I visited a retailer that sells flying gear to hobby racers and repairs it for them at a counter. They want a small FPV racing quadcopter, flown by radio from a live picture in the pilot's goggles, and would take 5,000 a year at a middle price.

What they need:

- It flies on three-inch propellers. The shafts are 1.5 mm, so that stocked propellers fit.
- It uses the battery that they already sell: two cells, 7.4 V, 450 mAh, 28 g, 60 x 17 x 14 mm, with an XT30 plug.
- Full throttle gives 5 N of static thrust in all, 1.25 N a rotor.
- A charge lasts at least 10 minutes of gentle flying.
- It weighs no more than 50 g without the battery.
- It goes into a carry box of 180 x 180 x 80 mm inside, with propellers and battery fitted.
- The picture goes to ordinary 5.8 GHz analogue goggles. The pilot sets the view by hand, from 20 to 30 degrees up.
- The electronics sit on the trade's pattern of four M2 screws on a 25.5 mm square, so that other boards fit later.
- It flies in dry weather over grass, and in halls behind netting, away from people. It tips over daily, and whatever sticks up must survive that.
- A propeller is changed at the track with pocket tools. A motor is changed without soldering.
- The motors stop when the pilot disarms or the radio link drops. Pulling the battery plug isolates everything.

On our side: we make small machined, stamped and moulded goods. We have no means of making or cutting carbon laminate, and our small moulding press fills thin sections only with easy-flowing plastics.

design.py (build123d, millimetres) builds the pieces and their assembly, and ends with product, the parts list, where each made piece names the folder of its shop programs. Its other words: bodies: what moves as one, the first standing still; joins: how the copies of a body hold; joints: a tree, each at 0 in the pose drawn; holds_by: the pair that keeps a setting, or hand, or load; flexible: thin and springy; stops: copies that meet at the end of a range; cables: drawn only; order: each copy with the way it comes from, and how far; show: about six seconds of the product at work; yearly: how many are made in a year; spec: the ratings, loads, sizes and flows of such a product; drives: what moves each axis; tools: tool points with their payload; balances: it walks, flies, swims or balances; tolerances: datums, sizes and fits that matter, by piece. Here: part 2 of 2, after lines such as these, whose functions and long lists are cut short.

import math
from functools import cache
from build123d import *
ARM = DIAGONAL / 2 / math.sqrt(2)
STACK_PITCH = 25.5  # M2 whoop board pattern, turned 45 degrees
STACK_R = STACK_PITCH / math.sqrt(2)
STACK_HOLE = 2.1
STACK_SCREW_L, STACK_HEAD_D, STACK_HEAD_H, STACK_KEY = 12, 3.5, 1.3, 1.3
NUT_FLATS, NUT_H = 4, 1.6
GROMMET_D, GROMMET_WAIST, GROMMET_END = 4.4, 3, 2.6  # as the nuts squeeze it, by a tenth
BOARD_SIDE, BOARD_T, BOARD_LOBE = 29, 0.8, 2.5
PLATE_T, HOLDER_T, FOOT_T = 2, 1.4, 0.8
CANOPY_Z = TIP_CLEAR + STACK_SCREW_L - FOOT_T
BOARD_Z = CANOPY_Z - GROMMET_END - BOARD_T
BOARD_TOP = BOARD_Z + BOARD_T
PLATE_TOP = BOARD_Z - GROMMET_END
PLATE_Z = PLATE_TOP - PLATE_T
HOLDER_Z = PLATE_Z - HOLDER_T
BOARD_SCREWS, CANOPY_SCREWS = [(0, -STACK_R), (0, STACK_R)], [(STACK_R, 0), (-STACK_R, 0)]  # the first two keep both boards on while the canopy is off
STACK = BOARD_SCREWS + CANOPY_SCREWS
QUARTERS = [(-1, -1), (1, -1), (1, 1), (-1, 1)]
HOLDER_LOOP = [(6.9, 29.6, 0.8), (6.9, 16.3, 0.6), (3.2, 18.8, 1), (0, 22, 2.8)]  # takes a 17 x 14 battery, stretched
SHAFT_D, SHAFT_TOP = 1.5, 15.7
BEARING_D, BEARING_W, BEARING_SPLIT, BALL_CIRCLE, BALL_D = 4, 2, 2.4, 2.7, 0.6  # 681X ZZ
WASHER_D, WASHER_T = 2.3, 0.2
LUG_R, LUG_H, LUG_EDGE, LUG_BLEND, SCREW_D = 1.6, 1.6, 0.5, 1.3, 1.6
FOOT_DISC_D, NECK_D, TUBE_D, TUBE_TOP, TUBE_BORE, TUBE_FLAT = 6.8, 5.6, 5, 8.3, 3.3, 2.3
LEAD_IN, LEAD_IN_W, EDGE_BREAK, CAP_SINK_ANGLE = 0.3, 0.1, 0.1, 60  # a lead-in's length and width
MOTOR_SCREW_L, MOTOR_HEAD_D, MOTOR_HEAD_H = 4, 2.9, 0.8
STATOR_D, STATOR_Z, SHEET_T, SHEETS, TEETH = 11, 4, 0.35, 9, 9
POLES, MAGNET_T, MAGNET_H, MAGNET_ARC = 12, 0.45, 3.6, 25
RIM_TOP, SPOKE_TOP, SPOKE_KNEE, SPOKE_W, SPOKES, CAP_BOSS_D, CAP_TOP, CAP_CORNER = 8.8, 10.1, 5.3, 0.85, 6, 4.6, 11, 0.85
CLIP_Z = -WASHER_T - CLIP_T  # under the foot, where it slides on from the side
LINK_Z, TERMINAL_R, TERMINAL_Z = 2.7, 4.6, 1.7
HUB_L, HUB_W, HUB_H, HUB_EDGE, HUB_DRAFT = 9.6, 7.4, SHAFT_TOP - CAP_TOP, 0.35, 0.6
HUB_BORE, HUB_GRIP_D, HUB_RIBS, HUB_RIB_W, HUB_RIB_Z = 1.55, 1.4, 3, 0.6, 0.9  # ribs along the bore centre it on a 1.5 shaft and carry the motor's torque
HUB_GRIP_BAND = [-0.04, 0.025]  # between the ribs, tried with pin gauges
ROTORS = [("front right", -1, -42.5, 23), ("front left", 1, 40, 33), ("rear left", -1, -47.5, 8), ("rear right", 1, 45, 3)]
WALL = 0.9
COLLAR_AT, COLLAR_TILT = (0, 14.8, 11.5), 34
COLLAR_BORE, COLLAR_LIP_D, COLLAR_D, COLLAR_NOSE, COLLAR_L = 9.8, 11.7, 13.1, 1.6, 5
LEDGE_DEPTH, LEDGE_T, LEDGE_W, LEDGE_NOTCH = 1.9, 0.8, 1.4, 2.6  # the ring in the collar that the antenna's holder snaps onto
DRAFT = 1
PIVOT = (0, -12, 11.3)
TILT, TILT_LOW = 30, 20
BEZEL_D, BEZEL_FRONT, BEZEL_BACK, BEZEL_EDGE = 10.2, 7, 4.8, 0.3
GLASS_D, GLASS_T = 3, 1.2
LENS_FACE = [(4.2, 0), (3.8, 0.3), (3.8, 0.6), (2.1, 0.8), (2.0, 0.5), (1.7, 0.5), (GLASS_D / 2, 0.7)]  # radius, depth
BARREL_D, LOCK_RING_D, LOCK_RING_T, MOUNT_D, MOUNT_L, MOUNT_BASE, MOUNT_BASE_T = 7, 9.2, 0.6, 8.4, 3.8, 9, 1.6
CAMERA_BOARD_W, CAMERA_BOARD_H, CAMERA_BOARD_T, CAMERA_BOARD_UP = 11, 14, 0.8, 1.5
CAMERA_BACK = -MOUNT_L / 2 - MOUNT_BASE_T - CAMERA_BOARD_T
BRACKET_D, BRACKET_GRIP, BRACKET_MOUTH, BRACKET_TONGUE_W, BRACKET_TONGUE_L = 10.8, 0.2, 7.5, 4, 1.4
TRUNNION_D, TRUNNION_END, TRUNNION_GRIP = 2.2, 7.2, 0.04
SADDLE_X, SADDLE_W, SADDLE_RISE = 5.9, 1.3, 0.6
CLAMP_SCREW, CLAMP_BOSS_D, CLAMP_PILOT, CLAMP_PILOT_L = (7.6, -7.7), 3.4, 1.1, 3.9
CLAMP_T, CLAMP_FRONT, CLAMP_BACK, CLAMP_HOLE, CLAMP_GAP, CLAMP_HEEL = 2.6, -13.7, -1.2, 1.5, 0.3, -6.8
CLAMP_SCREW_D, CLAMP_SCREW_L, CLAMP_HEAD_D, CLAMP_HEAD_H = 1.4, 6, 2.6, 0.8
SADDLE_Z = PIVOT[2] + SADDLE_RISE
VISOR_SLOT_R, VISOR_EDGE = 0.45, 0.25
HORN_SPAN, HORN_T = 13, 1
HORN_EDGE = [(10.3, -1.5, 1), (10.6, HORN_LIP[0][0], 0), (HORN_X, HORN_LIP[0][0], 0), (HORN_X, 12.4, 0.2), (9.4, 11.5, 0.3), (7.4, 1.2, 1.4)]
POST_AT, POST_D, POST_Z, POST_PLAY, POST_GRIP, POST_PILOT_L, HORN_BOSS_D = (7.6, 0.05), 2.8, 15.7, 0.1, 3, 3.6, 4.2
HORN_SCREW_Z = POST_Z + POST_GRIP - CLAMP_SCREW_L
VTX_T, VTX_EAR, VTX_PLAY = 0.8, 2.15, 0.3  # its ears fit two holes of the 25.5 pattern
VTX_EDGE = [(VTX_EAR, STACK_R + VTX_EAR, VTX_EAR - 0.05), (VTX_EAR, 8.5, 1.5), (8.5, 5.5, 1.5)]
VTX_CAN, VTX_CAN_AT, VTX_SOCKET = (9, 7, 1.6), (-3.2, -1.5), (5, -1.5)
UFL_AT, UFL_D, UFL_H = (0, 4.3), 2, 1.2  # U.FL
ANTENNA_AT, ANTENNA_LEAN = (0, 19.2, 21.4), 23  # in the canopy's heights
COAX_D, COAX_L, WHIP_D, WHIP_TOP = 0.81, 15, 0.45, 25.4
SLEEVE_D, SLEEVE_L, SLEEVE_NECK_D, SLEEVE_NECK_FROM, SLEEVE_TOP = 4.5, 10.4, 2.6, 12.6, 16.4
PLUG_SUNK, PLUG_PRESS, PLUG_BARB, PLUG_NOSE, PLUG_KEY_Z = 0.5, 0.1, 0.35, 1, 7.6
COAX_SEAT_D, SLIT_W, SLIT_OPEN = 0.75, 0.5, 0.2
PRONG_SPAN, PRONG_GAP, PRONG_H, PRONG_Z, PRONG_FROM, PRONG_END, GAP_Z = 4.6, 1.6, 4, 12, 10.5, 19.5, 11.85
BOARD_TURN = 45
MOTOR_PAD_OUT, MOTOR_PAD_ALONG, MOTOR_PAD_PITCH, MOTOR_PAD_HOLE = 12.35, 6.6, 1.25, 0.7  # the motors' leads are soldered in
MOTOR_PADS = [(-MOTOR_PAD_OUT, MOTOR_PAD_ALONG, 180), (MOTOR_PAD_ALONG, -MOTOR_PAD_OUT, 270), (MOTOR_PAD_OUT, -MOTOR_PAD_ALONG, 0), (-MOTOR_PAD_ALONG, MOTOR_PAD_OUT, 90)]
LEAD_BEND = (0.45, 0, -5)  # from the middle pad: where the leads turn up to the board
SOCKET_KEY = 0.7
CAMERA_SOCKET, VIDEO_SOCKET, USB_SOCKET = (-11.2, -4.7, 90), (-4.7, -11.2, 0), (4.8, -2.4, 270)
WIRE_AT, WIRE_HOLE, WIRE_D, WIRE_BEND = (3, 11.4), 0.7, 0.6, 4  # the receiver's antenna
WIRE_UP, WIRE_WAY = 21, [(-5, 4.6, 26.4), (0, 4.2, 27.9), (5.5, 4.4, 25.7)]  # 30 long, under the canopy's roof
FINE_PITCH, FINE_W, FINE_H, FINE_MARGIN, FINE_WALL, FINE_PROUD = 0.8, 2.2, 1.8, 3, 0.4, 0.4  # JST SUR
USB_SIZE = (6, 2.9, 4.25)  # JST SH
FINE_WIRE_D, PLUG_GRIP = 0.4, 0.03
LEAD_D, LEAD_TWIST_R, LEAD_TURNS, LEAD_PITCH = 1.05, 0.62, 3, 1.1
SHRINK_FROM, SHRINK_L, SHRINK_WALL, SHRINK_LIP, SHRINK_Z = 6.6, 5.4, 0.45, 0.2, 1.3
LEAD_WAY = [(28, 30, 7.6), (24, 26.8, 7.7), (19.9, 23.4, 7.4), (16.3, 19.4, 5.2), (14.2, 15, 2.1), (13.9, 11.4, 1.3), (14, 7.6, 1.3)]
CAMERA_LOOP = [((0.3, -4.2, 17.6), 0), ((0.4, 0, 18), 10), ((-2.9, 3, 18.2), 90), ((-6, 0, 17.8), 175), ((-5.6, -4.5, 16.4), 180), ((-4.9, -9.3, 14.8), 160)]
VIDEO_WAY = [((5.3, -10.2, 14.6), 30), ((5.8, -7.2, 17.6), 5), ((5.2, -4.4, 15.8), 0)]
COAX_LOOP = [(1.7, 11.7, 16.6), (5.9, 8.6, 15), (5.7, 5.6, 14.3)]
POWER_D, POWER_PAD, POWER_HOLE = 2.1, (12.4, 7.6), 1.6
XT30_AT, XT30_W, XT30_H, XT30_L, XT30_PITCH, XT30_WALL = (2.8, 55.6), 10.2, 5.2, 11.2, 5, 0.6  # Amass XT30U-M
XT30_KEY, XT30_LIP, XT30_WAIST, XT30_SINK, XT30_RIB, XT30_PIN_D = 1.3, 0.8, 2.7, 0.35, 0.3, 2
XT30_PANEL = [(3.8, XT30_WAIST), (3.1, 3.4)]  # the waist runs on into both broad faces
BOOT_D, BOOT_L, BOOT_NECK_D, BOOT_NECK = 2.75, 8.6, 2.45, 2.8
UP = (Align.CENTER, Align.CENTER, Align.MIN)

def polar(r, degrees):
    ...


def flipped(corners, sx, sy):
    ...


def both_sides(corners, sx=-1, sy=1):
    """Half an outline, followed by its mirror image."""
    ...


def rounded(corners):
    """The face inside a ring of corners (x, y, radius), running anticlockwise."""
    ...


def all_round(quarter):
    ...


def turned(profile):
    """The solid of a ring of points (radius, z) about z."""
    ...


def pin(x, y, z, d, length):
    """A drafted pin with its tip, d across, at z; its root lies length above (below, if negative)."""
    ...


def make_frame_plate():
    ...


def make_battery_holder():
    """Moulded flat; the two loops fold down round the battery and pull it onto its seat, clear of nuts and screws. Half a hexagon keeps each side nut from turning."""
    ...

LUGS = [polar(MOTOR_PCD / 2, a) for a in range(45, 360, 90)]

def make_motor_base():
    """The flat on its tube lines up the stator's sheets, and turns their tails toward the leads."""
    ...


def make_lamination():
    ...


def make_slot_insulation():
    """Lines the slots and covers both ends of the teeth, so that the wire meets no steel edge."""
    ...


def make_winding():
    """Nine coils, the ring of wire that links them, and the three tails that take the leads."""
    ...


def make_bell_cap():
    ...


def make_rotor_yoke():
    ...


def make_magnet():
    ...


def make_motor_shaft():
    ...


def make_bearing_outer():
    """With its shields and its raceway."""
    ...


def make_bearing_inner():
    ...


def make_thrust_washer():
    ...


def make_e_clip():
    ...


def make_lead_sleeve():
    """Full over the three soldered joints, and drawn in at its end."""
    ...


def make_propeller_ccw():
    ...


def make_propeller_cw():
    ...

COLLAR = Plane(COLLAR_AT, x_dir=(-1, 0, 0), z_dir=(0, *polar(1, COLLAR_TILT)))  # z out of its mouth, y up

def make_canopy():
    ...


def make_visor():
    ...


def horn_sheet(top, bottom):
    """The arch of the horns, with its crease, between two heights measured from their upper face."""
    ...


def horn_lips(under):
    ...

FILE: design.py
def make_horns():
    """Two posts stand in sockets of the roof, and are screwed from inside."""
    sheet, under = horn_sheet(0, -HORN_T), horn_sheet(-HORN_T / 2, -20)
    post = pin(0, 0, POST_Z, POST_D, 6)
    post = post.chamfer(LEAD_IN_W, LEAD_IN, post.edges().group_by(Axis.Z)[0], post.faces().sort_by(Axis.Z)[0])
    posts, lips = [post.moved(Pos(side * POST_AT[0], POST_AT[1])) & under for side in (1, -1)], horn_lips(under)
    with BuildPart() as horns:
        with BuildSketch():
            add(rounded(both_sides(HORN_EDGE)))
        extrude(amount=30)
        add(sheet, mode=Mode.INTERSECT)
        fillet(horns.edges().group_by(Axis.Y)[0].sort_by(Axis.Z)[-1], VISOR_EDGE)
        add(lips)
        add(posts)
        add([pin(side * POST_AT[0], POST_AT[1], POST_Z + POST_PILOT_L, CLAMP_PILOT, -POST_PILOT_L) for side in (1, -1)], mode=Mode.SUBTRACT)
    return horns.part


# ================================================================ camera and its mount; the lens looks along -y
def make_camera():
    with BuildPart() as camera:
        with BuildSketch(Plane.XZ.offset(BEZEL_BACK)):
            Circle(BEZEL_D / 2)
        extrude(amount=BEZEL_FRONT - BEZEL_BACK)
        chamfer(camera.edges().group_by(Axis.Y)[0], BEZEL_EDGE)
        with BuildSketch():
            Polygon(*[(r, depth - BEZEL_FRONT) for r, depth in (*LENS_FACE, (GLASS_D / 2, GLASS_T), (0, GLASS_T), (0, 0))], align=None)
        revolve(axis=Axis.Y, mode=Mode.SUBTRACT)
        for d, start, length in ((BARREL_D, 0, BEZEL_BACK), (MOUNT_D, -MOUNT_L / 2, MOUNT_L), (LOCK_RING_D, MOUNT_L / 2, LOCK_RING_T)):
            with BuildSketch(Plane.XZ.offset(start)):
                Circle(d / 2)
            extrude(amount=length)
        with BuildSketch(Plane.XZ.offset(-MOUNT_L / 2)):
            RectangleRounded(MOUNT_BASE, MOUNT_BASE, 0.6)
        extrude(amount=-MOUNT_BASE_T)
        with BuildSketch(Plane.XZ.offset(CAMERA_BACK)):
            with Locations((0, CAMERA_BOARD_UP)):
                RectangleRounded(CAMERA_BOARD_W, CAMERA_BOARD_H, 1.5)
        extrude(amount=CAMERA_BOARD_T)
        with BuildSketch(Plane.XZ.offset(CAMERA_BACK)):  # video processor
            with Locations((0, 4)):
                Rectangle(5, 5)
        extrude(amount=-0.8)
        with BuildSketch(Plane.XZ.offset(CAMERA_BACK)):  # socket
            with Locations((0, -2)):
                Rectangle(2 * FINE_PITCH + FINE_MARGIN, FINE_W)
                Rectangle(2 * FINE_PITCH + FINE_MARGIN - 2 * FINE_WALL, FINE_W - 2 * FINE_WALL, mode=Mode.SUBTRACT)
        extrude(amount=-FINE_H)
    return camera.part


def make_lens_glass():
    with BuildPart() as glass:
        with BuildSketch():
            with BuildLine():
                back, rim, crown = (depth - BEZEL_FRONT for depth in (GLASS_T, LENS_FACE[-1][1], BEZEL_EDGE))
                Polyline((0, crown), (0, back), (GLASS_D / 2, back), (GLASS_D / 2, rim))
                RadiusArc((GLASS_D / 2, rim), (0, crown), GLASS_D)
            make_face()
        revolve(axis=Axis.Y)
    return glass.part


def make_camera_bracket():
    """A C that snaps round the lens holder; its tongue lies under the holder's square base."""
    with BuildPart() as bracket:
        with BuildSketch(Plane.XZ):
            Circle(BRACKET_D / 2)
            Circle((MOUNT_D - BRACKET_GRIP) / 2, mode=Mode.SUBTRACT)
            throat = math.sqrt((MOUNT_D - BRACKET_GRIP) ** 2 - BRACKET_MOUTH ** 2) / 2
            Polygon(*both_sides([(BRACKET_MOUTH / 2, 0), (BRACKET_MOUTH / 2, throat + 0.3), (BRACKET_D / 2, throat + 2.2), (BRACKET_D / 2, BRACKET_D)]), align=None, mode=Mode.SUBTRACT)
            with Locations((0, -MOUNT_BASE / 2 - 0.05)):
                Rectangle(BRACKET_TONGUE_W, WALL, align=(Align.CENTER, Align.MAX))
        extrude(amount=MOUNT_L / 2 - 0.05, both=True)
        with BuildSketch(Plane.XZ):
            with Locations((0, -MOUNT_BASE / 2 - 0.05)):
                Rectangle(BRACKET_TONGUE_W, WALL, align=(Align.CENTER, Align.MAX))
        extrude(amount=-MOUNT_L / 2 - BRACKET_TONGUE_L)
        for side in (1, -1):
            with BuildSketch(Plane.YZ.offset(side * (MOUNT_D / 2 + 0.3))):
                Circle(TRUNNION_D / 2 + 0.35)
            extrude(amount=side * (SADDLE_X - 0.15 - MOUNT_D / 2 - 0.3))
            with BuildSketch(Plane.YZ.offset(side * (MOUNT_D / 2 + 0.3))):
                Circle(TRUNNION_D / 2)
            extrude(amount=side * (TRUNNION_END - MOUNT_D / 2 - 0.3))
    return bracket.part


def make_pivot_clamp():
    """A U under the two saddles, in the canopy's heights. It rocks on a heel behind each screw, so the screws set the grip on the trunnions."""
    outer = SADDLE_X + SADDLE_W
    with BuildPart() as clamp:
        with BuildSketch(Plane.XY.offset(SADDLE_Z)):
            add(rounded(both_sides([(outer, CLAMP_BACK, 2), (outer, CLAMP_FRONT, 0.5), (SADDLE_X, CLAMP_FRONT, 0.3), (SADDLE_X, CLAMP_BACK - SADDLE_W, 0.7)])))
            with Locations(*flipped([CLAMP_SCREW], 1, 1), *flipped([CLAMP_SCREW], -1, 1)):
                Circle(CLAMP_BOSS_D / 2 - 0.1)
                Circle(CLAMP_HOLE / 2, mode=Mode.SUBTRACT)
        extrude(amount=-CLAMP_T)
        with BuildSketch(Plane.YZ):
            with Locations((CLAMP_HEEL, SADDLE_Z)):
                Rectangle(CLAMP_HEEL - CLAMP_FRONT + 1, 2 * CLAMP_GAP, align=(Align.MAX, Align.CENTER))
            with Locations((PIVOT[1], PIVOT[2] + SADDLE_RISE)):
                SlotCenterToCenter(2 * SADDLE_RISE, TRUNNION_D - TRUNNION_GRIP, rotation=90)
        extrude(amount=CLAMP_SCREW[0] + CLAMP_BOSS_D, both=True, mode=Mode.SUBTRACT)
    return clamp.part


# ================================================================ flight board and what sits on it
BOARD_HOLES = [(sx * STACK_PITCH / 2, sy * STACK_PITCH / 2) for sx, sy in QUARTERS]
POWER_PADS = [POWER_PAD, POWER_PAD[::-1]]  # plus, minus


def motor_holes(row):
    """The three holes that take one motor's leads."""
    x, y, angle = row
    return [(x + dx, y + dy) for dx, dy in (polar(k * MOTOR_PAD_PITCH, angle + 90) for k in (-1, 0, 1))]


def board_outline():
    with BuildSketch() as outline:
        RectangleRounded(BOARD_SIDE, BOARD_SIDE, BOARD_LOBE)
        with Locations(*BOARD_HOLES):
            Circle(BOARD_LOBE)
        fillet([v for v in outline.vertices() if abs(max(abs(v.X), abs(v.Y)) - BOARD_SIDE / 2) < 0.01], 1)
    return outline.sketch


def make_flight_board():
    outline = board_outline()
    with BuildPart() as board:
        with BuildSketch():
            add(outline)
            with Locations(*BOARD_HOLES):
                Circle(GROMMET_WAIST / 2, mode=Mode.SUBTRACT)
            with Locations(*[p for row in MOTOR_PADS for p in motor_holes(row)]):
                Circle(MOTOR_PAD_HOLE / 2, mode=Mode.SUBTRACT)
            with Locations(*POWER_PADS):
                Circle(POWER_HOLE / 2, mode=Mode.SUBTRACT)
            with Locations(WIRE_AT):
                Circle(WIRE_HOLE / 2, mode=Mode.SUBTRACT)
        extrude(amount=BOARD_T)
    return board.part


def make_grommet():
    with BuildPart() as grommet:
        Cylinder(GROMMET_D / 2, 2 * GROMMET_END + BOARD_T, align=UP)
        fillet(grommet.edges().filter_by(GeomType.CIRCLE), 0.3)
        with BuildSketch(Plane.XY.offset(GROMMET_END)):
            Circle(GROMMET_D)
            Circle(GROMMET_WAIST / 2, mode=Mode.SUBTRACT)
        extrude(amount=BOARD_T, mode=Mode.SUBTRACT)
        Cylinder(STACK_HOLE / 2, 2 * GROMMET_END + BOARD_T, align=UP, mode=Mode.SUBTRACT)
    return grommet.part


def make_shell(length, width, height):
    """A socket that stands on its board, open at the top, with a keyway."""
    with BuildPart() as socket:
        Box(length, width, height, align=UP)
        with BuildSketch(Plane.XY.offset(FINE_WALL)):
            Rectangle(length - 2 * FINE_WALL, width - 2 * FINE_WALL)
            Rectangle(SOCKET_KEY, width, align=(Align.CENTER, Align.MIN))
        extrude(amount=height, mode=Mode.SUBTRACT)
    return socket.part


def make_fine_socket(poles):
    return make_shell((poles - 1) * FINE_PITCH + FINE_MARGIN, FINE_W, FINE_H)


def make_usb_socket():
    return make_shell(*USB_SIZE)


def make_fine_plug(poles):
    with BuildPart() as plug:
        Box((poles - 1) * FINE_PITCH + FINE_MARGIN - 2 * FINE_WALL + PLUG_GRIP, FINE_W - 2 * FINE_WALL + PLUG_GRIP, FINE_H - FINE_WALL + FINE_PROUD, align=UP)
    return plug.part


def make_receiver_antenna():
    """A quarter wave of stiff wire, soldered through the board and bent over under the canopy's roof."""
    x, y, _ = Vector(WIRE_AT).rotate(Axis.Z, BOARD_TURN)
    with BuildPart() as wire:
        with BuildLine():
            FilletPolyline((x, y, BOARD_Z), (x, y, WIRE_UP), *WIRE_WAY, radius=WIRE_BEND)
        with BuildSketch(Plane((x, y, BOARD_Z))):
            Circle(WIRE_D / 2)
        sweep()
    return wire.part


def make_video_transmitter():
    """Its ears lie on the front and rear grommets, under the screws' nuts. Air passes over both faces, and the shield can stands up into it."""
    socket = make_fine_socket(4)
    with BuildPart() as transmitter:
        with BuildSketch():
            add(rounded(all_round(VTX_EDGE)))
            with Locations(*BOARD_SCREWS):
                Circle(STACK_HOLE / 2, mode=Mode.SUBTRACT)
        extrude(amount=VTX_T)
        with Locations((*VTX_CAN_AT, VTX_T)):
            Box(*VTX_CAN, align=UP)
        with Locations((*VTX_SOCKET, VTX_T)):
            add(socket)
        with Locations((*UFL_AT, VTX_T)):
            Cylinder(UFL_D / 2, UFL_H, align=UP)
    return transmitter.part


def make_coax_plug():
    with BuildPart() as plug:
        with Locations((0, 0, 0.3)):
            Cylinder(UFL_D / 2 + 0.3, UFL_H + 0.3, align=UP)
        with Locations((0, UFL_D, UFL_H)):
            Box(1.2, UFL_D, 1.1)
        Cylinder((UFL_D - PLUG_GRIP / 2) / 2, UFL_H, align=UP, mode=Mode.SUBTRACT)
    return plug.part


# ================================================================ antenna and supply lead
def make_antenna():
    """A copper-tube dipole in heat shrink, on its stiff coax."""
    with BuildPart() as antenna:
        with BuildSketch(Plane.XZ):
            with BuildLine():
                shoulder = Spline((SLEEVE_D / 2, SLEEVE_L), (SLEEVE_NECK_D / 2, SLEEVE_NECK_FROM), tangents=((0, 1), (0, 1)))
                Polyline(shoulder @ 1, (SLEEVE_NECK_D / 2, SLEEVE_TOP), (SLEEVE_NECK_D / 2 - 0.35, SLEEVE_TOP), (SLEEVE_NECK_D / 2 - 0.35, SLEEVE_TOP - 2),
                         (WHIP_D / 2, SLEEVE_TOP - 2), (WHIP_D / 2, SLEEVE_L), (0, SLEEVE_L), (0, -COAX_L), (COAX_D / 2, -COAX_L), (COAX_D / 2, -1), (SLEEVE_NECK_D / 2, -1), (SLEEVE_D / 2, 0), shoulder @ 0)
            make_face()
        revolve(axis=Axis.Z)
    return antenna.part


def make_antenna_whip():
    with BuildPart() as whip:
        with Locations((0, 0, SLEEVE_L)):
            Cylinder(WHIP_D / 2, WHIP_TOP - SLEEVE_L, align=UP)
    return whip.part


MAST = Plane(ANTENNA_AT, x_dir=(1, 0, 0), z_dir=(0, *polar(1, 90 - ANTENNA_LEAN)))  # z up the antenna, y to the rear


def prong_gap(reach=9):
    """Narrowest at the plug's face, and drafted from there both ways."""
    tilt = math.radians(COLLAR_TILT)
    with BuildPart() as gap:
        for along in (-reach, 0, reach):
            face, more = COLLAR.offset(along * math.cos(tilt) - PLUG_SUNK), abs(along) * math.tan(math.radians(DRAFT / 2))
            with BuildSketch(face):
                with Locations((0, (GAP_Z - more - face.origin.Z) / math.cos(tilt))):
                    RectangleRounded(PRONG_GAP + 2 * more, COLLAR_BORE, PRONG_GAP / 2 - 0.02, align=(Align.CENTER, Align.MIN))
        loft(ruled=True)
    return gap.part


def coax_seat():
    """A round seat at the antenna's lean, solid behind; the coax is pushed into it through a narrower slit from the front."""
    with BuildPart() as seat:
        with BuildSketch(MAST):
            Circle(COAX_SEAT_D / 2)
            Polygon(*both_sides([(SLIT_W / 2, 0), (SLIT_W / 2 + SLIT_OPEN / 2, -COLLAR_BORE)]), align=None)
        extrude(amount=-COAX_L - 1)
    return seat.part


def make_antenna_holder():
    """A plug with two prongs, in the canopy's heights. Its flange stops on the collar's ledge, its barb snaps behind it, and a key fills the notch."""
    behind, throat = LEDGE_DEPTH + LEDGE_T, COLLAR_BORE - 2 * LEDGE_W
    cuts = prong_gap(), coax_seat()
    rings = [((PLUG_SUNK, COLLAR_BORE + 2 * PLUG_PRESS), (LEDGE_DEPTH, COLLAR_BORE + PLUG_PRESS)), ((LEDGE_DEPTH, throat), (behind, throat)),
             ((behind, throat + 2 * PLUG_BARB), (behind + PLUG_NOSE, throat - PLUG_BARB))]  # depth and diameter: flange, neck, barb
    with BuildPart() as holder:
        with BuildSketch(Plane.XZ.offset(-PRONG_FROM)):
            with Locations((0, PLUG_KEY_Z)):
                Rectangle(LEDGE_NOTCH - PLUG_PRESS, COLLAR_AT[2] - PLUG_KEY_Z, align=(Align.CENTER, Align.MIN))
        extrude(amount=PRONG_FROM - PRONG_END)
        split(bisect_by=COLLAR, keep=Keep.BOTTOM)
        split(bisect_by=COLLAR.offset(-behind - PLUG_NOSE), keep=Keep.TOP)
        for y, less in ((PRONG_FROM, 0), (PRONG_END, 2 * (PRONG_END - PRONG_FROM) * math.tan(math.radians(DRAFT)))):
            with BuildSketch(Plane.XZ.offset(-y)):
                with Locations((0, PRONG_Z)):
                    RectangleRounded(PRONG_SPAN - less, PRONG_H - less, 0.6)
        add(loft(mode=Mode.PRIVATE).split(COLLAR.offset(-LEDGE_DEPTH)))
        for ring in rings:
            for depth, d in ring:
                with BuildSketch(COLLAR.offset(-depth)):
                    with Locations((0, depth * math.tan(math.radians(COLLAR_TILT)))):
                        Circle(d / 2)
            loft()
        for cut in cuts:
            add(cut, mode=Mode.SUBTRACT)
    return holder.part


def plug_section(inset):
    """As on every XT30, the side with the two chamfers is minus (-x, the black lead) and the square side plus."""
    half, high, key = XT30_W / 2 - inset, XT30_H / 2 - inset, XT30_KEY - inset / 2
    return rounded(both_sides([(half, high, 0.3), (key - half, high, 0.4), (-half, high - key, 0.4)], 1, -1))


def make_battery_plug():
    pitch = (XT30_WAIST - XT30_LIP + XT30_RIB) / 3
    with BuildPart() as plug:
        for inset, start, end in ((0, 0, XT30_LIP), (XT30_SINK, XT30_LIP, XT30_WAIST), (0, XT30_WAIST, XT30_L)):
            with BuildSketch(Plane.XZ.offset(-start)):
                add(plug_section(inset))
            extrude(amount=start - end)
        for side in (1, -1):
            with BuildSketch(Plane.XY.offset(side * XT30_H / 2)):
                with Locations((XT30_KEY / 3, 0)):
                    add(rounded([(x, y, 0) for x, y in both_sides(XT30_PANEL)]))
            extrude(amount=-side * XT30_SINK, mode=Mode.SUBTRACT)
        with Locations(*[(0, XT30_LIP - XT30_RIB / 2 + k * pitch) for k in (1, 2)]):  # finger ribs
            Box(XT30_W - XT30_SINK / 2, XT30_RIB, XT30_H - 2 * XT30_KEY)
        for start, end in ((0, XT30_LIP - 0.1), (XT30_WAIST + 2.2, XT30_L)):
            with BuildSketch(Plane.XZ.offset(-start)):
                add(plug_section(XT30_WALL))
            extrude(amount=start - end, mode=Mode.SUBTRACT)
        with BuildSketch(Plane.XZ.offset(2)):  # pins, with their solder cups
            with GridLocations(XT30_PITCH, 0, 2, 1):
                Circle(XT30_PIN_D / 2)
        extrude(amount=-XT30_L - 1)
    return plug.part


def make_plug_sleeve():
    """Shrunk down on the solder cup, and wider over the lead's insulation."""
    lead, cup = POWER_D / 2 + 0.02, XT30_PIN_D / 2
    with BuildPart() as sleeve:
        add(turned([(cup, 0), (BOOT_D / 2, 0), (BOOT_NECK_D / 2, BOOT_NECK), (BOOT_D / 2, BOOT_NECK + 0.4), (BOOT_D / 2, BOOT_L), (lead, BOOT_L), (lead, 2), (cup, 2)]))
    return sleeve.part

# ================================================================ screws and nuts
def make_screw(d, length, head_d, head_h, key=0):
    """A domed head with a hexagon socket of that key, or else a cross recess."""
    with BuildPart() as screw:
        with BuildSketch(Plane.XZ):
            with BuildLine():
                dome = RadiusArc((head_d / 2, 0.3 * head_h), (0.28 * head_d, head_h), -head_d / 2)
                Polyline(dome @ 1, (0, head_h), (0, -length), (0.4 * d, -length), (d / 2, 0.1 * d - length), (d / 2, 0), (head_d / 2, 0), dome @ 0)
            make_face()
        revolve(axis=Axis.Z)
        with BuildSketch(Plane.XY.offset(head_h)):
            if key:
                RegularPolygon(key / 2, 6, major_radius=False)
            else:
                Rectangle(0.52 * head_d, 0.14 * head_d)
                Rectangle(0.14 * head_d, 0.52 * head_d)
        extrude(amount=-0.7 * head_h, mode=Mode.SUBTRACT)
    return screw.part


def make_stack_screw():
    return make_screw(2, STACK_SCREW_L, STACK_HEAD_D, STACK_HEAD_H, STACK_KEY)


def make_motor_screw():
    return make_screw(SCREW_D, MOTOR_SCREW_L, MOTOR_HEAD_D, MOTOR_HEAD_H)


def make_clamp_screw():
    return make_screw(CLAMP_SCREW_D, CLAMP_SCREW_L, CLAMP_HEAD_D, CLAMP_HEAD_H)


def make_stack_nut():
    with BuildPart() as nut:
        with BuildSketch():
            RegularPolygon(NUT_FLATS / 2, 6, major_radius=False)
            Circle(1, mode=Mode.SUBTRACT)
        extrude(amount=NUT_H)
        add(turned([(0, 0), (NUT_FLATS / 2, 0), (NUT_FLATS, NUT_H / 2), (NUT_FLATS / 2, NUT_H), (0, NUT_H)]), mode=Mode.INTERSECT)
    return nut.part


# ================================================================ places
MOTORS = [Location((sx * ARM, sy * ARM, PLATE_TOP), math.degrees(math.atan2(-sy, -sx))) for sx, sy in QUARTERS]
BELLS = [Location((sx * ARM, sy * ARM, PLATE_TOP), spokes) for (sx, sy), (_, _, _, spokes) in zip(QUARTERS, ROTORS)]
PROPELLERS = [Location((sx * ARM, sy * ARM, PLATE_TOP + CAP_TOP), blades) for (sx, sy), (_, _, blades, _) in zip(QUARTERS, ROTORS)]
BEARING_Z = (0, TUBE_TOP - BEARING_W)
# the board's screws point up, so that no tip stands over the battery
SCREW_PLACES = [Pos(*at, HOLDER_Z) * Rot(180, 0, 0) for at in BOARD_SCREWS] + [Pos(*at, CANOPY_Z + FOOT_T) for at in CANOPY_SCREWS]
NUT_PLACES = [Pos(*at, CANOPY_Z + VTX_T) for at in BOARD_SCREWS] + [Location((*at, HOLDER_Z - NUT_H), 90) for at in CANOPY_SCREWS]
BOARD = Location((0, 0, BOARD_Z), BOARD_TURN)
CANOPY = Pos(0, 0, CANOPY_Z)
CAMERA = CANOPY * Pos(PIVOT) * Rot(-TILT, 0, 0)
VTX = Pos(0, 0, CANOPY_Z)
COAX_PLUG = VTX * Location((*UFL_AT, VTX_T), -90)
ANTENNA = CANOPY * MAST.location
XT30 = Pos(*XT30_AT, XT30_H / 2)


def on_board(place, z=0):
    return BOARD * Location((place[0], place[1], z), place[2])


CAMERA_PLUGS = [on_board(CAMERA_SOCKET, BOARD_T + FINE_WALL), CAMERA * Pos(0, -CAMERA_BACK, -2) * Rot(-90, 0, 0)]
VIDEO_PLUGS = [on_board(VIDEO_SOCKET, BOARD_T + FINE_WALL), VTX * Pos(*VTX_SOCKET, VTX_T + FINE_WALL)]


# ================================================================ cables
def stop(body, point, heading):
    return [body, [round(v, 2) for v in point], [round(v, 3) for v in Vector(heading).normalized()]]


def cable(d, finish, points, start, end, first_body="frame"):
    """A wire through points, which leaves and arrives along start and end."""
    points = [Vector(p) for p in points]
    headings = [start, *((b - a).normalized() + (c - b).normalized() for a, b, c in zip(points, points[1:], points[2:])), end]
    return {"d": d, "finish": finish, "through": [stop("frame" if k else first_body, p, h) for k, (p, h) in enumerate(zip(points, headings))]}


def motor_leads(sx, sy):
    """Three leads: side by side in the sleeve, twisted along the arm, side by side again under the plate and up to the board."""
    inward = Vector(-1, -1, 0).normalized()
    along = lambda r, z: Vector(ARM, ARM, PLATE_TOP + z) + inward * r
    bend = (on_board(MOTOR_PADS[2]) * Pos(*LEAD_BEND)).position
    pads = [(BOARD * Pos(*hole)).position for hole in motor_holes(MOTOR_PADS[2])]
    rising = Vector(-1, -3, 2.4).normalized()
    way = Edge.make_spline([along(SHRINK_FROM + SHRINK_L, SHRINK_Z), *LEAD_WAY, bend], tangents=[inward, rising])
    steps, twisted, leads = 32, 28, []
    for k in (-1, 0, 1):
        points = [along(r, z) + Vector(0, 0, 1).cross(inward) * k * LEAD_PITCH for r, z in ((TERMINAL_R, TERMINAL_Z), (SHRINK_FROM + 2.5, SHRINK_Z))]
        for i in range(steps + 1):
            heading = way % (i / steps)
            across = Vector(0, 0, 1).cross(heading).normalized()
            twist = math.sin(math.pi / 2 * max(0, min(1, i / 4, (twisted - i) / 4))) ** 2
            a, b = polar(LEAD_TWIST_R, 90 - 120 * k + sx * sy * 360 * LEAD_TURNS * max(0, min(1, (i - 2) / (twisted - 4))))
            points.append(way @ (i / steps) + across * (twist * a + (1 - twist) * k * LEAD_PITCH) + heading.cross(across) * twist * b)
        points.append(pads[1 - k])
        turn = lambda v: Vector(sx * v.X, sy * v.Y, v.Z)
        leads.append(cable(LEAD_D, "black rubber", [turn(p) for p in points], turn(inward), (0, 0, 1)))
    return leads


def harness(way, start, end, colours, first_body="frame"):
    """Fine wires side by side; way: points, each with the angle at which the row of wires lies there."""
    return [cable(FINE_WIRE_D, colour + " plastic", [Vector(p) + Vector(polar((k - (len(colours) - 1) / 2) * FINE_PITCH, row)) for p, row in way], start, end, first_body)
            for k, colour in enumerate(colours)]


def supply_lead(side, finish):
    x, y, _ = (BOARD * Pos(*POWER_PADS[side < 0])).position
    pin_x, lying = XT30_AT[0] + side * XT30_PITCH / 2, XT30_H / 2
    high = BOARD_TOP + POWER_D / 2
    points = [(x, y, high), (x + side * 0.2, STACK_R + 1, high), (0.8 * x + 0.2 * pin_x - side * 0.3, 32, 0.55 * (high + lying)), (pin_x, XT30_AT[1] - BOOT_L, lying), (pin_x, XT30_AT[1] - 2, lying)]
    return cable(POWER_D, finish, points, (0, 1, 0), (0, 1, 0))


def cables():
    plug_top = FINE_H - FINE_WALL + FINE_PROUD
    plug_side = FINE_W / 2 - FINE_WALL
    at = lambda place, *point: (place * Pos(*point)).position
    camera = harness([(at(CAMERA_PLUGS[1], 0, 0, plug_top), 0), *CAMERA_LOOP, (at(CAMERA_PLUGS[0], 0, 0, plug_top), BOARD_TURN + CAMERA_SOCKET[2])],
                     (0, *polar(1, -TILT)), (0, 0, -1), ("red", "black", "yellow"), "camera")
    video = harness([(at(VIDEO_PLUGS[0], 0, 0, plug_top), BOARD_TURN), *VIDEO_WAY, (at(VIDEO_PLUGS[1], 0, -plug_side, plug_top - 0.2), 0)],
                    (0, 0, 1), (0, 1, 0), ("red", "black", "yellow", "green"))
    coax = cable(COAX_D, "black plastic", [at(ANTENNA, 0, 0, -COAX_L), *COAX_LOOP, at(COAX_PLUG, 0, 1.5 * UFL_D, UFL_H)], (0, *polar(-1, 90 - ANTENNA_LEAN)), (-1, 0, 0))
    return [*(lead for quarter in QUARTERS for lead in motor_leads(*quarter)), supply_lead(1, "#e23a32 plastic"), supply_lead(-1, "black rubber"), *camera, *video, coax]


# ================================================================ the product
def copies(name, first, count=None):
    """Names of copies: the first so many, or with a count the set that belongs to motor number first (from 0)."""
    numbers = range(1, first + 1) if count is None else range(first * count + 1, (first + 1) * count + 1)
    return [f"{name}-{n}" for n in numbers]


def propeller_of(m):
    return f"Propeller {'CCW' if ROTORS[m][1] > 0 else 'CW'}-{m // 2 + 1}"


def put(names, heading, travel):
    return {"put": [names] if isinstance(names, str) else names, "from": [round(v, 4) for v in heading], "travel": travel}


ABOVE, BELOW = (0, 0, 1), (0, 0, -1)


def motor_joins(m):
    n, sheets = m + 1, copies("Lamination", m, SHEETS)
    return [*([ring, f"Motor base-{n}", "press"] for ring in copies("Bearing outer ring", m, 2)),
            *([sheet, f"Motor base-{n}", "glue"] for sheet in sheets), *([lower, upper, "glue"] for lower, upper in zip(sheets, sheets[1:])),
            [f"Slot insulation-{n}", sheets[-1], "glue"], [f"Winding-{n}", f"Slot insulation-{n}", "tie"],
            [f"Motor shaft-{n}", f"Bell cap-{n}", "press"], [f"Rotor yoke-{n}", f"Bell cap-{n}", "glue"],
            *([magnet, f"Rotor yoke-{n}", "glue"] for magnet in copies("Magnet", m, POLES)),
            [f"E-clip-{n}", f"Motor shaft-{n}", "snap"], [propeller_of(m), f"Motor shaft-{n}", "press"]]


def motor_steps(m):
    """The bell is built aside. The stator is stacked on a mandrel with the tube's flat, bonded, coated and wound; then both go onto the base."""
    n, (first, *sheets) = m + 1, copies("Lamination", m, SHEETS)
    outer, inner = copies("Bearing outer ring", m, 2), copies("Bearing inner ring", m, 2)
    bell = [{"put": [f"Bell cap-{n}"]}, put(f"Motor shaft-{n}", BELOW, 15), put(f"Rotor yoke-{n}", BELOW, 10), put(copies("Magnet", m, POLES), BELOW, 10)]
    stator = [{"put": [first]}, *(put(sheet, ABOVE, 8) for sheet in sheets), {"put": [f"Slot insulation-{n}"], "in_place": "poured"}, {"put": [f"Winding-{n}"], "in_place": "wound"}]
    motor = [{"put": [f"Motor base-{n}"]}, put([outer[0], inner[0]], BELOW, 6), put([outer[1], inner[1]], ABOVE, 6), put(f"@stator {n}", ABOVE, 10),
             put(f"@bell {n}", ABOVE, 14), put(f"Thrust washer-{n}", BELOW, 4), put(f"E-clip-{n}", (*polar(-1, ROTORS[m][3]), 0), 8)]
    return [{"group": f"{name} {n}", "steps": steps} for name, steps in (("bell", bell), ("stator", stator), ("motor", motor))]


CAMERA_WAY_OUT = [[0, 0.4, -0.7], [0, 1.8, -1.3], [0, 2.8, -1.5], [0, 0, -20]]  # out of the saddles, back, and down
MATT_BLACK, SMOKE = "#343638 plastic", "#4a4b4e clear"
MOTOR = "1103 brushless motor 8000 rpm/V"
BEARING = "ball bearing 681X ZZ 1.5 x 4 x 2"
CAMERA_UNIT = "FPV camera 1200 TVL 160 degrees 5 V 0.5 W"
ANTENNA_UNIT = "5.8 GHz copper-tube dipole antenna with U.FL coax"
VOLTS, TORQUE_PER_AMP, IDLE_AMPS, RATED_AMPS, PEAK_AMPS = 7.4, 60 / (2 * math.pi * 8000), 0.4, 4, 7.3
LOADED_RPM, THRUST = 30000, 1.25  # one propeller at full throttle, in newtons; the aircraft hovers at 11000 rpm
GRAMS, BATTERY_GRAMS = 40.3, 28


def screw_thread(d, pitch, length):
    return [{"male": True, "d": d, "pitch": pitch, "from": [0, 0, 0], "to": [0, 0, -length]}]


SMALL_SCREW = {"bought": "thread-forming cross screw 1.4 x 6", "material": "bolt steel 23MnB4", "finish": "blackened steel", "threads": screw_thread(CLAMP_SCREW_D, -0.45, CLAMP_SCREW_L)}

if __name__ == "__main__":
    base, sheet, insulation, winding, sleeve = make_motor_base(), make_lamination(), make_slot_insulation(), make_winding(), make_lead_sleeve()
    cap, yoke, magnet, shaft = make_bell_cap(), make_rotor_yoke(), make_magnet(), make_motor_shaft()
    outer_ring, inner_ring, washer, clip = make_bearing_outer(), make_bearing_inner(), make_thrust_washer(), make_e_clip()
    clockwise, anticlockwise = make_propeller_cw(), make_propeller_ccw()
    motor_screw, stack_screw, clamp_screw, nut, grommet = make_motor_screw(), make_stack_screw(), make_clamp_screw(), make_stack_nut(), make_grommet()
    camera_plug, video_plug, boot = make_fine_plug(3), make_fine_plug(4), make_plug_sleeve()
    assembly = Compound(children=[
        Pos(0, 0, PLATE_Z) * make_frame_plate(),  # Frame plate-1
        Pos(0, 0, HOLDER_Z) * make_battery_holder(),  # Battery holder-1
        *[at * base for at in MOTORS],  # Motor base
        *[at * Pos(0, 0, STATOR_Z + k * SHEET_T) * sheet for at in MOTORS for k in range(SHEETS)],  # Lamination
        *[at * Pos(0, 0, STATOR_Z) * insulation for at in MOTORS],  # Slot insulation
        *[at * winding for at in MOTORS],  # Winding
        *[at * sleeve for at in MOTORS],  # Lead sleeve
        *[at * Pos(0, 0, z) * outer_ring for at in MOTORS for z in BEARING_Z],  # Bearing outer ring
        *[at * Pos(*lug, -PLATE_T) * Rot(180, 0, 0) * motor_screw for at in MOTORS for lug in LUGS],  # Motor screw
        *[at * Pos(0, 0, z) * inner_ring for at in BELLS for z in BEARING_Z],  # Bearing inner ring
        *[at * Pos(0, 0, -WASHER_T) * washer for at in BELLS],  # Thrust washer
        *[at * Pos(0, 0, CLIP_Z) * clip for at in BELLS],  # E-clip
        *[at * shaft for at in BELLS],  # Motor shaft
        *[at * cap for at in BELLS],  # Bell cap
        *[at * yoke for at in BELLS],  # Rotor yoke
        *[at * Rot(0, 0, k * 360 / POLES) * magnet for at in BELLS for k in range(POLES)],  # Magnet
        *[at * clockwise for at in PROPELLERS[0::2]],  # Propeller CW
        *[at * anticlockwise for at in PROPELLERS[1::2]],  # Propeller CCW
        BOARD * make_flight_board(),  # Flight board-1
        *[Pos(*at, PLATE_TOP) * grommet for at in STACK],  # Grommet
        on_board(USB_SOCKET) * Rot(180, 0, 0) * make_usb_socket(),  # USB socket-1
        on_board(CAMERA_SOCKET, BOARD_T) * make_fine_socket(3),  # Camera socket-1
        on_board(VIDEO_SOCKET, BOARD_T) * make_fine_socket(4),  # Video socket-1
        *[at * camera_plug for at in CAMERA_PLUGS],  # Camera plug
        *[at * video_plug for at in VIDEO_PLUGS],  # Video plug
        make_receiver_antenna(),  # Receiver antenna-1
        VTX * make_video_transmitter(),  # Video transmitter-1
        COAX_PLUG * make_coax_plug(),  # Coax plug-1
        CANOPY * make_canopy(),  # Canopy-1
        CANOPY * make_visor(),  # Visor-1
        CANOPY * make_horns(),  # Horns-1
        *[CANOPY * Pos(side * POST_AT[0], POST_AT[1], HORN_SCREW_Z) * Rot(180, 0, 0) * clamp_screw for side in (1, -1)],  # Horn screw
        CANOPY * make_pivot_clamp(),  # Pivot clamp-1
        *[CANOPY * Pos(side * CLAMP_SCREW[0], CLAMP_SCREW[1], SADDLE_Z - CLAMP_T) * Rot(180, 0, 0) * clamp_screw for side in (1, -1)],  # Clamp screw
        CAMERA * make_camera_bracket(),  # Camera bracket-1
        CAMERA * make_camera(),  # Camera-1
        CAMERA * make_lens_glass(),  # Lens glass-1
        CANOPY * make_antenna_holder(),  # Antenna holder-1
        ANTENNA * make_antenna(),  # Antenna-1
        ANTENNA * make_antenna_whip(),  # Antenna whip-1
        *[at * stack_screw for at in SCREW_PLACES],  # Stack screw
        *[at * nut for at in NUT_PLACES],  # Stack nut
        XT30 * make_battery_plug(),  # Battery plug-1
        *[XT30 * Pos(side * XT30_PITCH / 2, 0, 0) * Rot(90, 0, 0) * boot for side in (1, -1)],  # Plug sleeve
    ])

product = {
    "name": "FPV racing quadcopter",
    "yearly": 5000,
    "pieces": {
        "Frame plate": {"folder": "frame_plate", "material": "aluminium 7075-T6", "finish": "black anodised"},
        "Battery holder": {"folder": "battery_holder", "material": "TPU", "finish": "#2a2a2b plastic"},
        "Motor base": {"folder": "motor_base", "material": "aluminium 7075-T6", "finish": "black anodised",
                       "threads": [{"male": False, "d": SCREW_D, "pitch": 0.35, "from": [*lug, 0], "to": [*lug, LUG_H]} for lug in LUGS]},
        "Lamination": {"folder": "lamination", "material": "electrical steel M270-35A", "finish": "blackened steel"},
        "Slot insulation": {"bought": "insulating epoxy resin, class F, as a coat of 0.1", "material": "resin", "finish": "#35573a paint"},
        "Winding": {"bought": "enamelled copper wire 0.25 mm, 8 turns a tooth in star: winding of a " + MOTOR, "material": "copper", "finish": "copper", "grams": 0.45},
        "Lead sleeve": {"bought": "heat-shrink sleeve 3 x 6", "material": "rubber", "finish": "#303133 rubber", "grams": 0.03},
        "Bearing outer ring": {"bought": BEARING, "material": "bearing steel 100Cr6", "finish": "steel", "grams": 0.09},
        "Bearing inner ring": {"bought": BEARING, "material": "bearing steel 100Cr6", "finish": "steel", "grams": 0.04},
        "Motor screw": {"bought": "cross pan head screw M1.6 x 4, low head, with locking patch", "material": "bolt steel 23MnB4", "finish": "blackened steel", "threads": screw_thread(SCREW_D, 0.35, MOTOR_SCREW_L)},
        "Thrust washer": {"bought": "brass shim washer 1.55 x 2.3 x 0.2", "material": "brass C260", "finish": "brass"},
        "E-clip": {"bought": "E-clip DIN 6799, size 1.2", "material": "spring steel", "finish": "blackened steel", "flexible": True},
        "Motor shaft": {"folder": "motor_shaft", "material": "stainless steel 420", "finish": "stainless steel"},
        "Bell cap": {"folder": "bell_cap", "material": "aluminium 7075-T6", "finish": "black anodised"},
        "Rotor yoke": {"folder": "rotor_yoke", "material": "mild steel S235", "finish": "#1c1c1e paint"},
        "Magnet": {"bought": "NdFeB arc magnet N52, 3.6 x 2.6 x 0.45", "material": "NdFeB", "finish": "nickel", "grams": 0.031},
        # Smoked, unfilled nylon: polycarbonate doesn't fill blades this thin on the shop's press
        "Propeller CW": {"folder": "propeller_cw", "material": "PA6", "finish": SMOKE},
        "Propeller CCW": {"folder": "propeller_ccw", "material": "PA6", "finish": SMOKE},
        "Flight board": {"folder": "flight_board", "material": "FR4", "finish": "black plastic"},
        "Grommet": {"bought": "silicone damping grommet M2 x 6.6", "material": "silicone", "finish": "#26282c rubber"},
        "USB socket": {"bought": "JST SH BM04B socket, 4 poles", "material": "PA6", "finish": "#e8d9b5 plastic", "grams": 0.1},
        "Camera socket": {"bought": "JST SUR BM03B socket, 3 poles", "material": "PA6", "finish": "#e8d9b5 plastic", "grams": 0.03},
        "Video socket": {"bought": "JST SUR BM04B socket, 4 poles", "material": "PA6", "finish": "#e8d9b5 plastic", "grams": 0.03},
        "Camera plug": {"bought": "JST SUR plug, 3 poles", "material": "PA6", "finish": "#e8e2d0 plastic"},
        "Video plug": {"bought": "JST SUR plug, 4 poles", "material": "PA6", "finish": "#e8e2d0 plastic"},
        "Receiver antenna": {"bought": "insulated solid wire 0.6 x 31, a quarter wave at 2.4 GHz", "material": "copper", "finish": "black plastic", "grams": 0.03},
        "Video transmitter": {"bought": "5.8 GHz video transmitter 25 to 350 mW, 5 V 2 W, for the 25.5 stack", "finish": "#232426 plastic", "grams": 1.1},
        "Coax plug": {"bought": "U.FL coax plug", "finish": "brass", "grams": 0.03},
        "Canopy": {"folder": "canopy", "material": "PA6", "finish": MATT_BLACK},
        "Visor": {"folder": "visor", "material": "PA6", "finish": MATT_BLACK},
        "Horns": {"folder": "horns", "material": "TPU", "finish": MATT_BLACK},  # they fold under a knock and spring back
        "Horn screw": SMALL_SCREW,
        "Pivot clamp": {"folder": "pivot_clamp", "material": "PA6", "finish": MATT_BLACK},
        "Clamp screw": SMALL_SCREW,
        "Camera bracket": {"folder": "camera_bracket", "material": "PA6", "finish": MATT_BLACK, "flexible": True},
        "Camera": {"bought": CAMERA_UNIT, "finish": "#17181b plastic", "grams": 1.4},
        "Lens glass": {"bought": CAMERA_UNIT, "material": "glass", "finish": "#24453b paint", "grams": 0.05},
        "Antenna holder": {"folder": "antenna_holder", "material": "TPU", "finish": "#2a2a2b plastic"},
        "Antenna": {"bought": ANTENNA_UNIT, "finish": "#3b3a3e rubber", "grams": 0.9},
        "Antenna whip": {"bought": ANTENNA_UNIT, "finish": "#c9ccd0 plastic", "grams": 0.01},
        "Stack screw": {"bought": "button head socket screw M2 x 12, with locking patch", "material": "bolt steel 23MnB4", "finish": "blackened steel", "threads": screw_thread(2, 0.4, STACK_SCREW_L)},
        "Stack nut": {"bought": "hexagon nut ISO 4032 M2", "material": "bolt steel 23MnB4", "finish": "blackened steel", "threads": [{"male": False, "d": 2, "pitch": 0.4, "from": [0, 0, 0], "to": [0, 0, NUT_H]}]},
        "Battery plug": {"bought": "XT30U-M battery plug, 2 poles, 15 A, 30 A peak", "material": "PA6", "finish": "#3a3b3e plastic", "grams": 1},
        "Plug sleeve": {"bought": "heat-shrink sleeve 3 x 9", "material": "rubber", "finish": "#38383a rubber", "grams": 0.03},
    },
    "bodies": {
        "frame": ["Frame plate-1"],
        **{f"{name} rotor": [f"{piece}-{m + 1}" for piece in ("Bell cap", "Rotor yoke", "Motor shaft", "Thrust washer", "E-clip")] + [propeller_of(m)]
           + copies("Magnet", m, POLES) + copies("Bearing inner ring", m, 2) for m, (name, *_) in enumerate(ROTORS)},
        "camera": ["Camera bracket-1", "Camera-1", "Lens glass-1", "Camera plug-2"],
    },
    "joins": [
        *(join for m in range(4) for join in motor_joins(m)),
        *([grommet, "Flight board-1", "snap"] for grommet in copies("Grommet", 4)),
        *([part, "Flight board-1", "solder"] for part in ("USB socket-1", "Camera socket-1", "Video socket-1", "Receiver antenna-1")),
        # the plugs hold by their contacts and friction locks, and pull out by hand
        ["Coax plug-1", "Video transmitter-1", "press"], ["Camera plug-1", "Camera socket-1", "press"], ["Camera plug-2", "Camera-1", "press"],
        ["Video plug-1", "Video socket-1", "press"], ["Video plug-2", "Video transmitter-1", "press"],
        ["Visor-1", "Canopy-1", "snap"], ["Camera-1", "Camera bracket-1", "snap"],
        ["Antenna holder-1", "Canopy-1", "snap"], ["Antenna-1", "Antenna holder-1", "clamp"],
        ["Antenna whip-1", "Antenna-1", "crimp"],  # the whip is the coax's own core
        *([sleeve, "Battery plug-1", "crimp"] for sleeve in copies("Plug sleeve", 2)),  # shrunk over the soldered cups
    ],
    "joints": [
        *({"name": name, "type": "hinge", "on": "frame", "moves": f"{name} rotor", "at": [sx * ARM, sy * ARM, PLATE_TOP + STATOR_Z], "axis": [0, 0, hand]}
          for (sx, sy), (name, hand, *_) in zip(QUARTERS, ROTORS)),
        {"name": "camera tilt", "type": "hinge", "on": "frame", "moves": "camera", "at": list(CAMERA.position), "axis": [-1, 0, 0], "range": [TILT_LOW - TILT, 0],
         "holds_by": ["Pivot clamp-1", "Camera bracket-1"]},
    ],
    "stops": [{"joint": "camera tilt", "at": angle - TILT, "between": ["Camera-1", "Canopy-1"]} for angle in (TILT_LOW, TILT)],
    "drives": [{"joint": name, "by": [f"Winding-{m + 1}", f"Rotor yoke-{m + 1}"], "rated": round((RATED_AMPS - IDLE_AMPS) * TORQUE_PER_AMP, 4),
                "peak": round((PEAK_AMPS - IDLE_AMPS) * TORQUE_PER_AMP, 4), "speed": LOADED_RPM * 6, "brake": False} for m, (name, *_) in enumerate(ROTORS)],
    "tools": [{"on": "Battery holder-1", "at": [0, 0, 0], "payload_kg": BATTERY_GRAMS / 1000}],
    "balances": True,
    "tolerances": {name: {"features": [{"at": [0, 0, HUB_H / 2], "d": HUB_GRIP_D, "size": HUB_GRIP_BAND}]} for name in ("Propeller CW", "Propeller CCW")},
    # Rails
    #   VBAT  7.4 V (8.4 V full), 9 A rated and 23 A in bursts, from a two-cell 450 mAh pack: XT30 plug, red and black 18 AWG leads, the board's pads.
    #         A racing aircraft has no fuse: the plug is keyed, and by a 1 milliohm shunt and a divider the firmware warns of overload and of 3.5 V a cell.
    #   +5V   1 A from the board's step-down converter: camera (0.1 A) and video transmitter (0.4 A).
    #   +3V3  0.5 A from the board's regulator: flight processor, gyro, display chip, receiver, and the four speed controllers' processors.
    # Loads and inputs
    #   Each motor: a gate driver on VBAT, three half-bridges of 12 A transistors and three twisted leads, soldered to the board; 1.2 A in hover,
    #   4 A rated, 7.3 A peak. Both sides of a bridge are pulsed in turn, which also brakes it. Its back EMF comes in over the same leads: no encoder.
    #   Winding, bridge and leads have 0.27 ohm, so 30000 rpm at 7.3 A takes 5.7 V. The firmware's output limit holds full throttle to that,
    #   by the measured pack voltage (77 % of 7.4 V); the rated 4 A takes 51 %. The pack gives the motors' current times that share.
    #   Plugs that fit under the board are sold for 1 A a pole, less than a hover takes, so the leads have none.
    #   Camera: three wires (5 V, ground, video) to the display chip. Transmitter: four wires (5 V, ground, video, control); coax to the antenna.
    #   It sends 25 mW until the aircraft is armed, and so takes its full 2 W only in the propellers' wind.
    #   Gyro and receiver: on the board's SPI buses; the receiver has a wire antenna.
    #   Stop: the radio's disarm switch and failsafe open all bridges; pulling the XT30 isolates all.
    "cables": cables(),
    "order": [
        *(group for m in range(4) for group in motor_steps(m)),
        {"group": "board", "steps": [
            {"put": ["Flight board-1"]}, put(["Receiver antenna-1", "Camera socket-1", "Video socket-1"], ABOVE, 5), put("USB socket-1", BELOW, 6),
            put(copies("Grommet", 4), ABOVE, 8), put(["Camera plug-1", "Video plug-1"], ABOVE, 10)]},
        {"group": "transmitter", "steps": [{"put": ["Video transmitter-1"]}, put("Coax plug-1", ABOVE, 10)]},
        {"group": "camera", "steps": [
            {"put": ["Camera-1", "Lens glass-1"]}, put("Camera bracket-1", (0, *polar(-1, 90 - TILT)), 12), put("Camera plug-2", (0, *polar(1, -TILT)), 5)]},
        {"group": "canopy", "steps": [
            {"put": ["Canopy-1"]}, put("Horns-1", ABOVE, 10), put(copies("Horn screw", 2), BELOW, 25), {"put": ["@camera"], "path": CAMERA_WAY_OUT},
            put("Pivot clamp-1", BELOW, 25), put(copies("Clamp screw", 2), BELOW, 25), put("Visor-1", ABOVE, 10)]},
        {"group": "antenna", "steps": [{"put": ["Antenna holder-1"]}, put(["Antenna-1", "Antenna whip-1"], -MAST.y_dir, 12)]},
        {"group": "supply plug", "steps": [{"put": ["Battery plug-1"]}, put(copies("Plug sleeve", 2), (0, -1, 0), 6)]},
        {"put": ["Frame plate-1"]},
        *(put(f"@motor {n}", ABOVE, 10) for n in range(1, 5)),
        put(copies("Motor screw", 16), BELOW, 8), put(copies("Lead sleeve", 4), ABOVE, 1),  # the sleeves come shrunk on the motors' leads
        put("@board", ABOVE, 10), put("@supply plug", ABOVE, 10),  # its leads are soldered to the board beforehand
        {"put": ["@transmitter"], "path": [[0, 0, 2], [30, 0, 0]]}, put("Battery holder-1", BELOW, 6),
        put(copies("Stack screw", 2), BELOW, 15), put(copies("Stack nut", 2), ABOVE, 5),  # each screw is run in until its tip just shows; its patch locks it
        put("Video plug-2", ABOVE, 2),  # and the motors' leads, led under the holder, are soldered in from above
        put("@canopy", ABOVE, 25), put(copies("Stack screw", 4)[2:], ABOVE, 35), put(copies("Stack nut", 4)[2:], BELOW, 5),
        put("@antenna", (0, 1, 0), 15),  # the antenna, already plugged in, is threaded out through the collar; then the holder goes over its coax
        put([propeller_of(m) for m in range(4)], ABOVE, 10),
    ],
    "show": [
        {"move": {"camera tilt": TILT_LOW - TILT}, "seconds": 0.5}, {"move": {"camera tilt": 0}, "seconds": 0.5},
        *({"move": {name: 360 * turn for (name, *_), turn in zip(ROTORS, turns)}, "seconds": 1, "steady": True}
          for turns in ((1, 1, 1, 1), (4, 4, 4, 4), (6, 6, 8, 8), (8, 10, 12, 10), (12, 12, 16, 12))),
    ],
    "spec": {"grams": GRAMS, "volts": VOLTS, "mates": [["Frame plate-1", f"holes {STACK_PITCH}"]],
             "loads": [*({"on": propeller_of(m), "newtons": THRUST, "way": list(ABOVE), "at": [sx * ARM, sy * ARM, PLATE_TOP + SHAFT_TOP]} for m, (sx, sy) in enumerate(QUARTERS)),
                       {"on": "Battery holder-1", "newtons": round(4 * THRUST * BATTERY_GRAMS / (GRAMS + BATTERY_GRAMS), 1), "way": list(BELOW), "at": [0, HOLDER_LOOP[1][1], HOLDER_Z]}]},
}
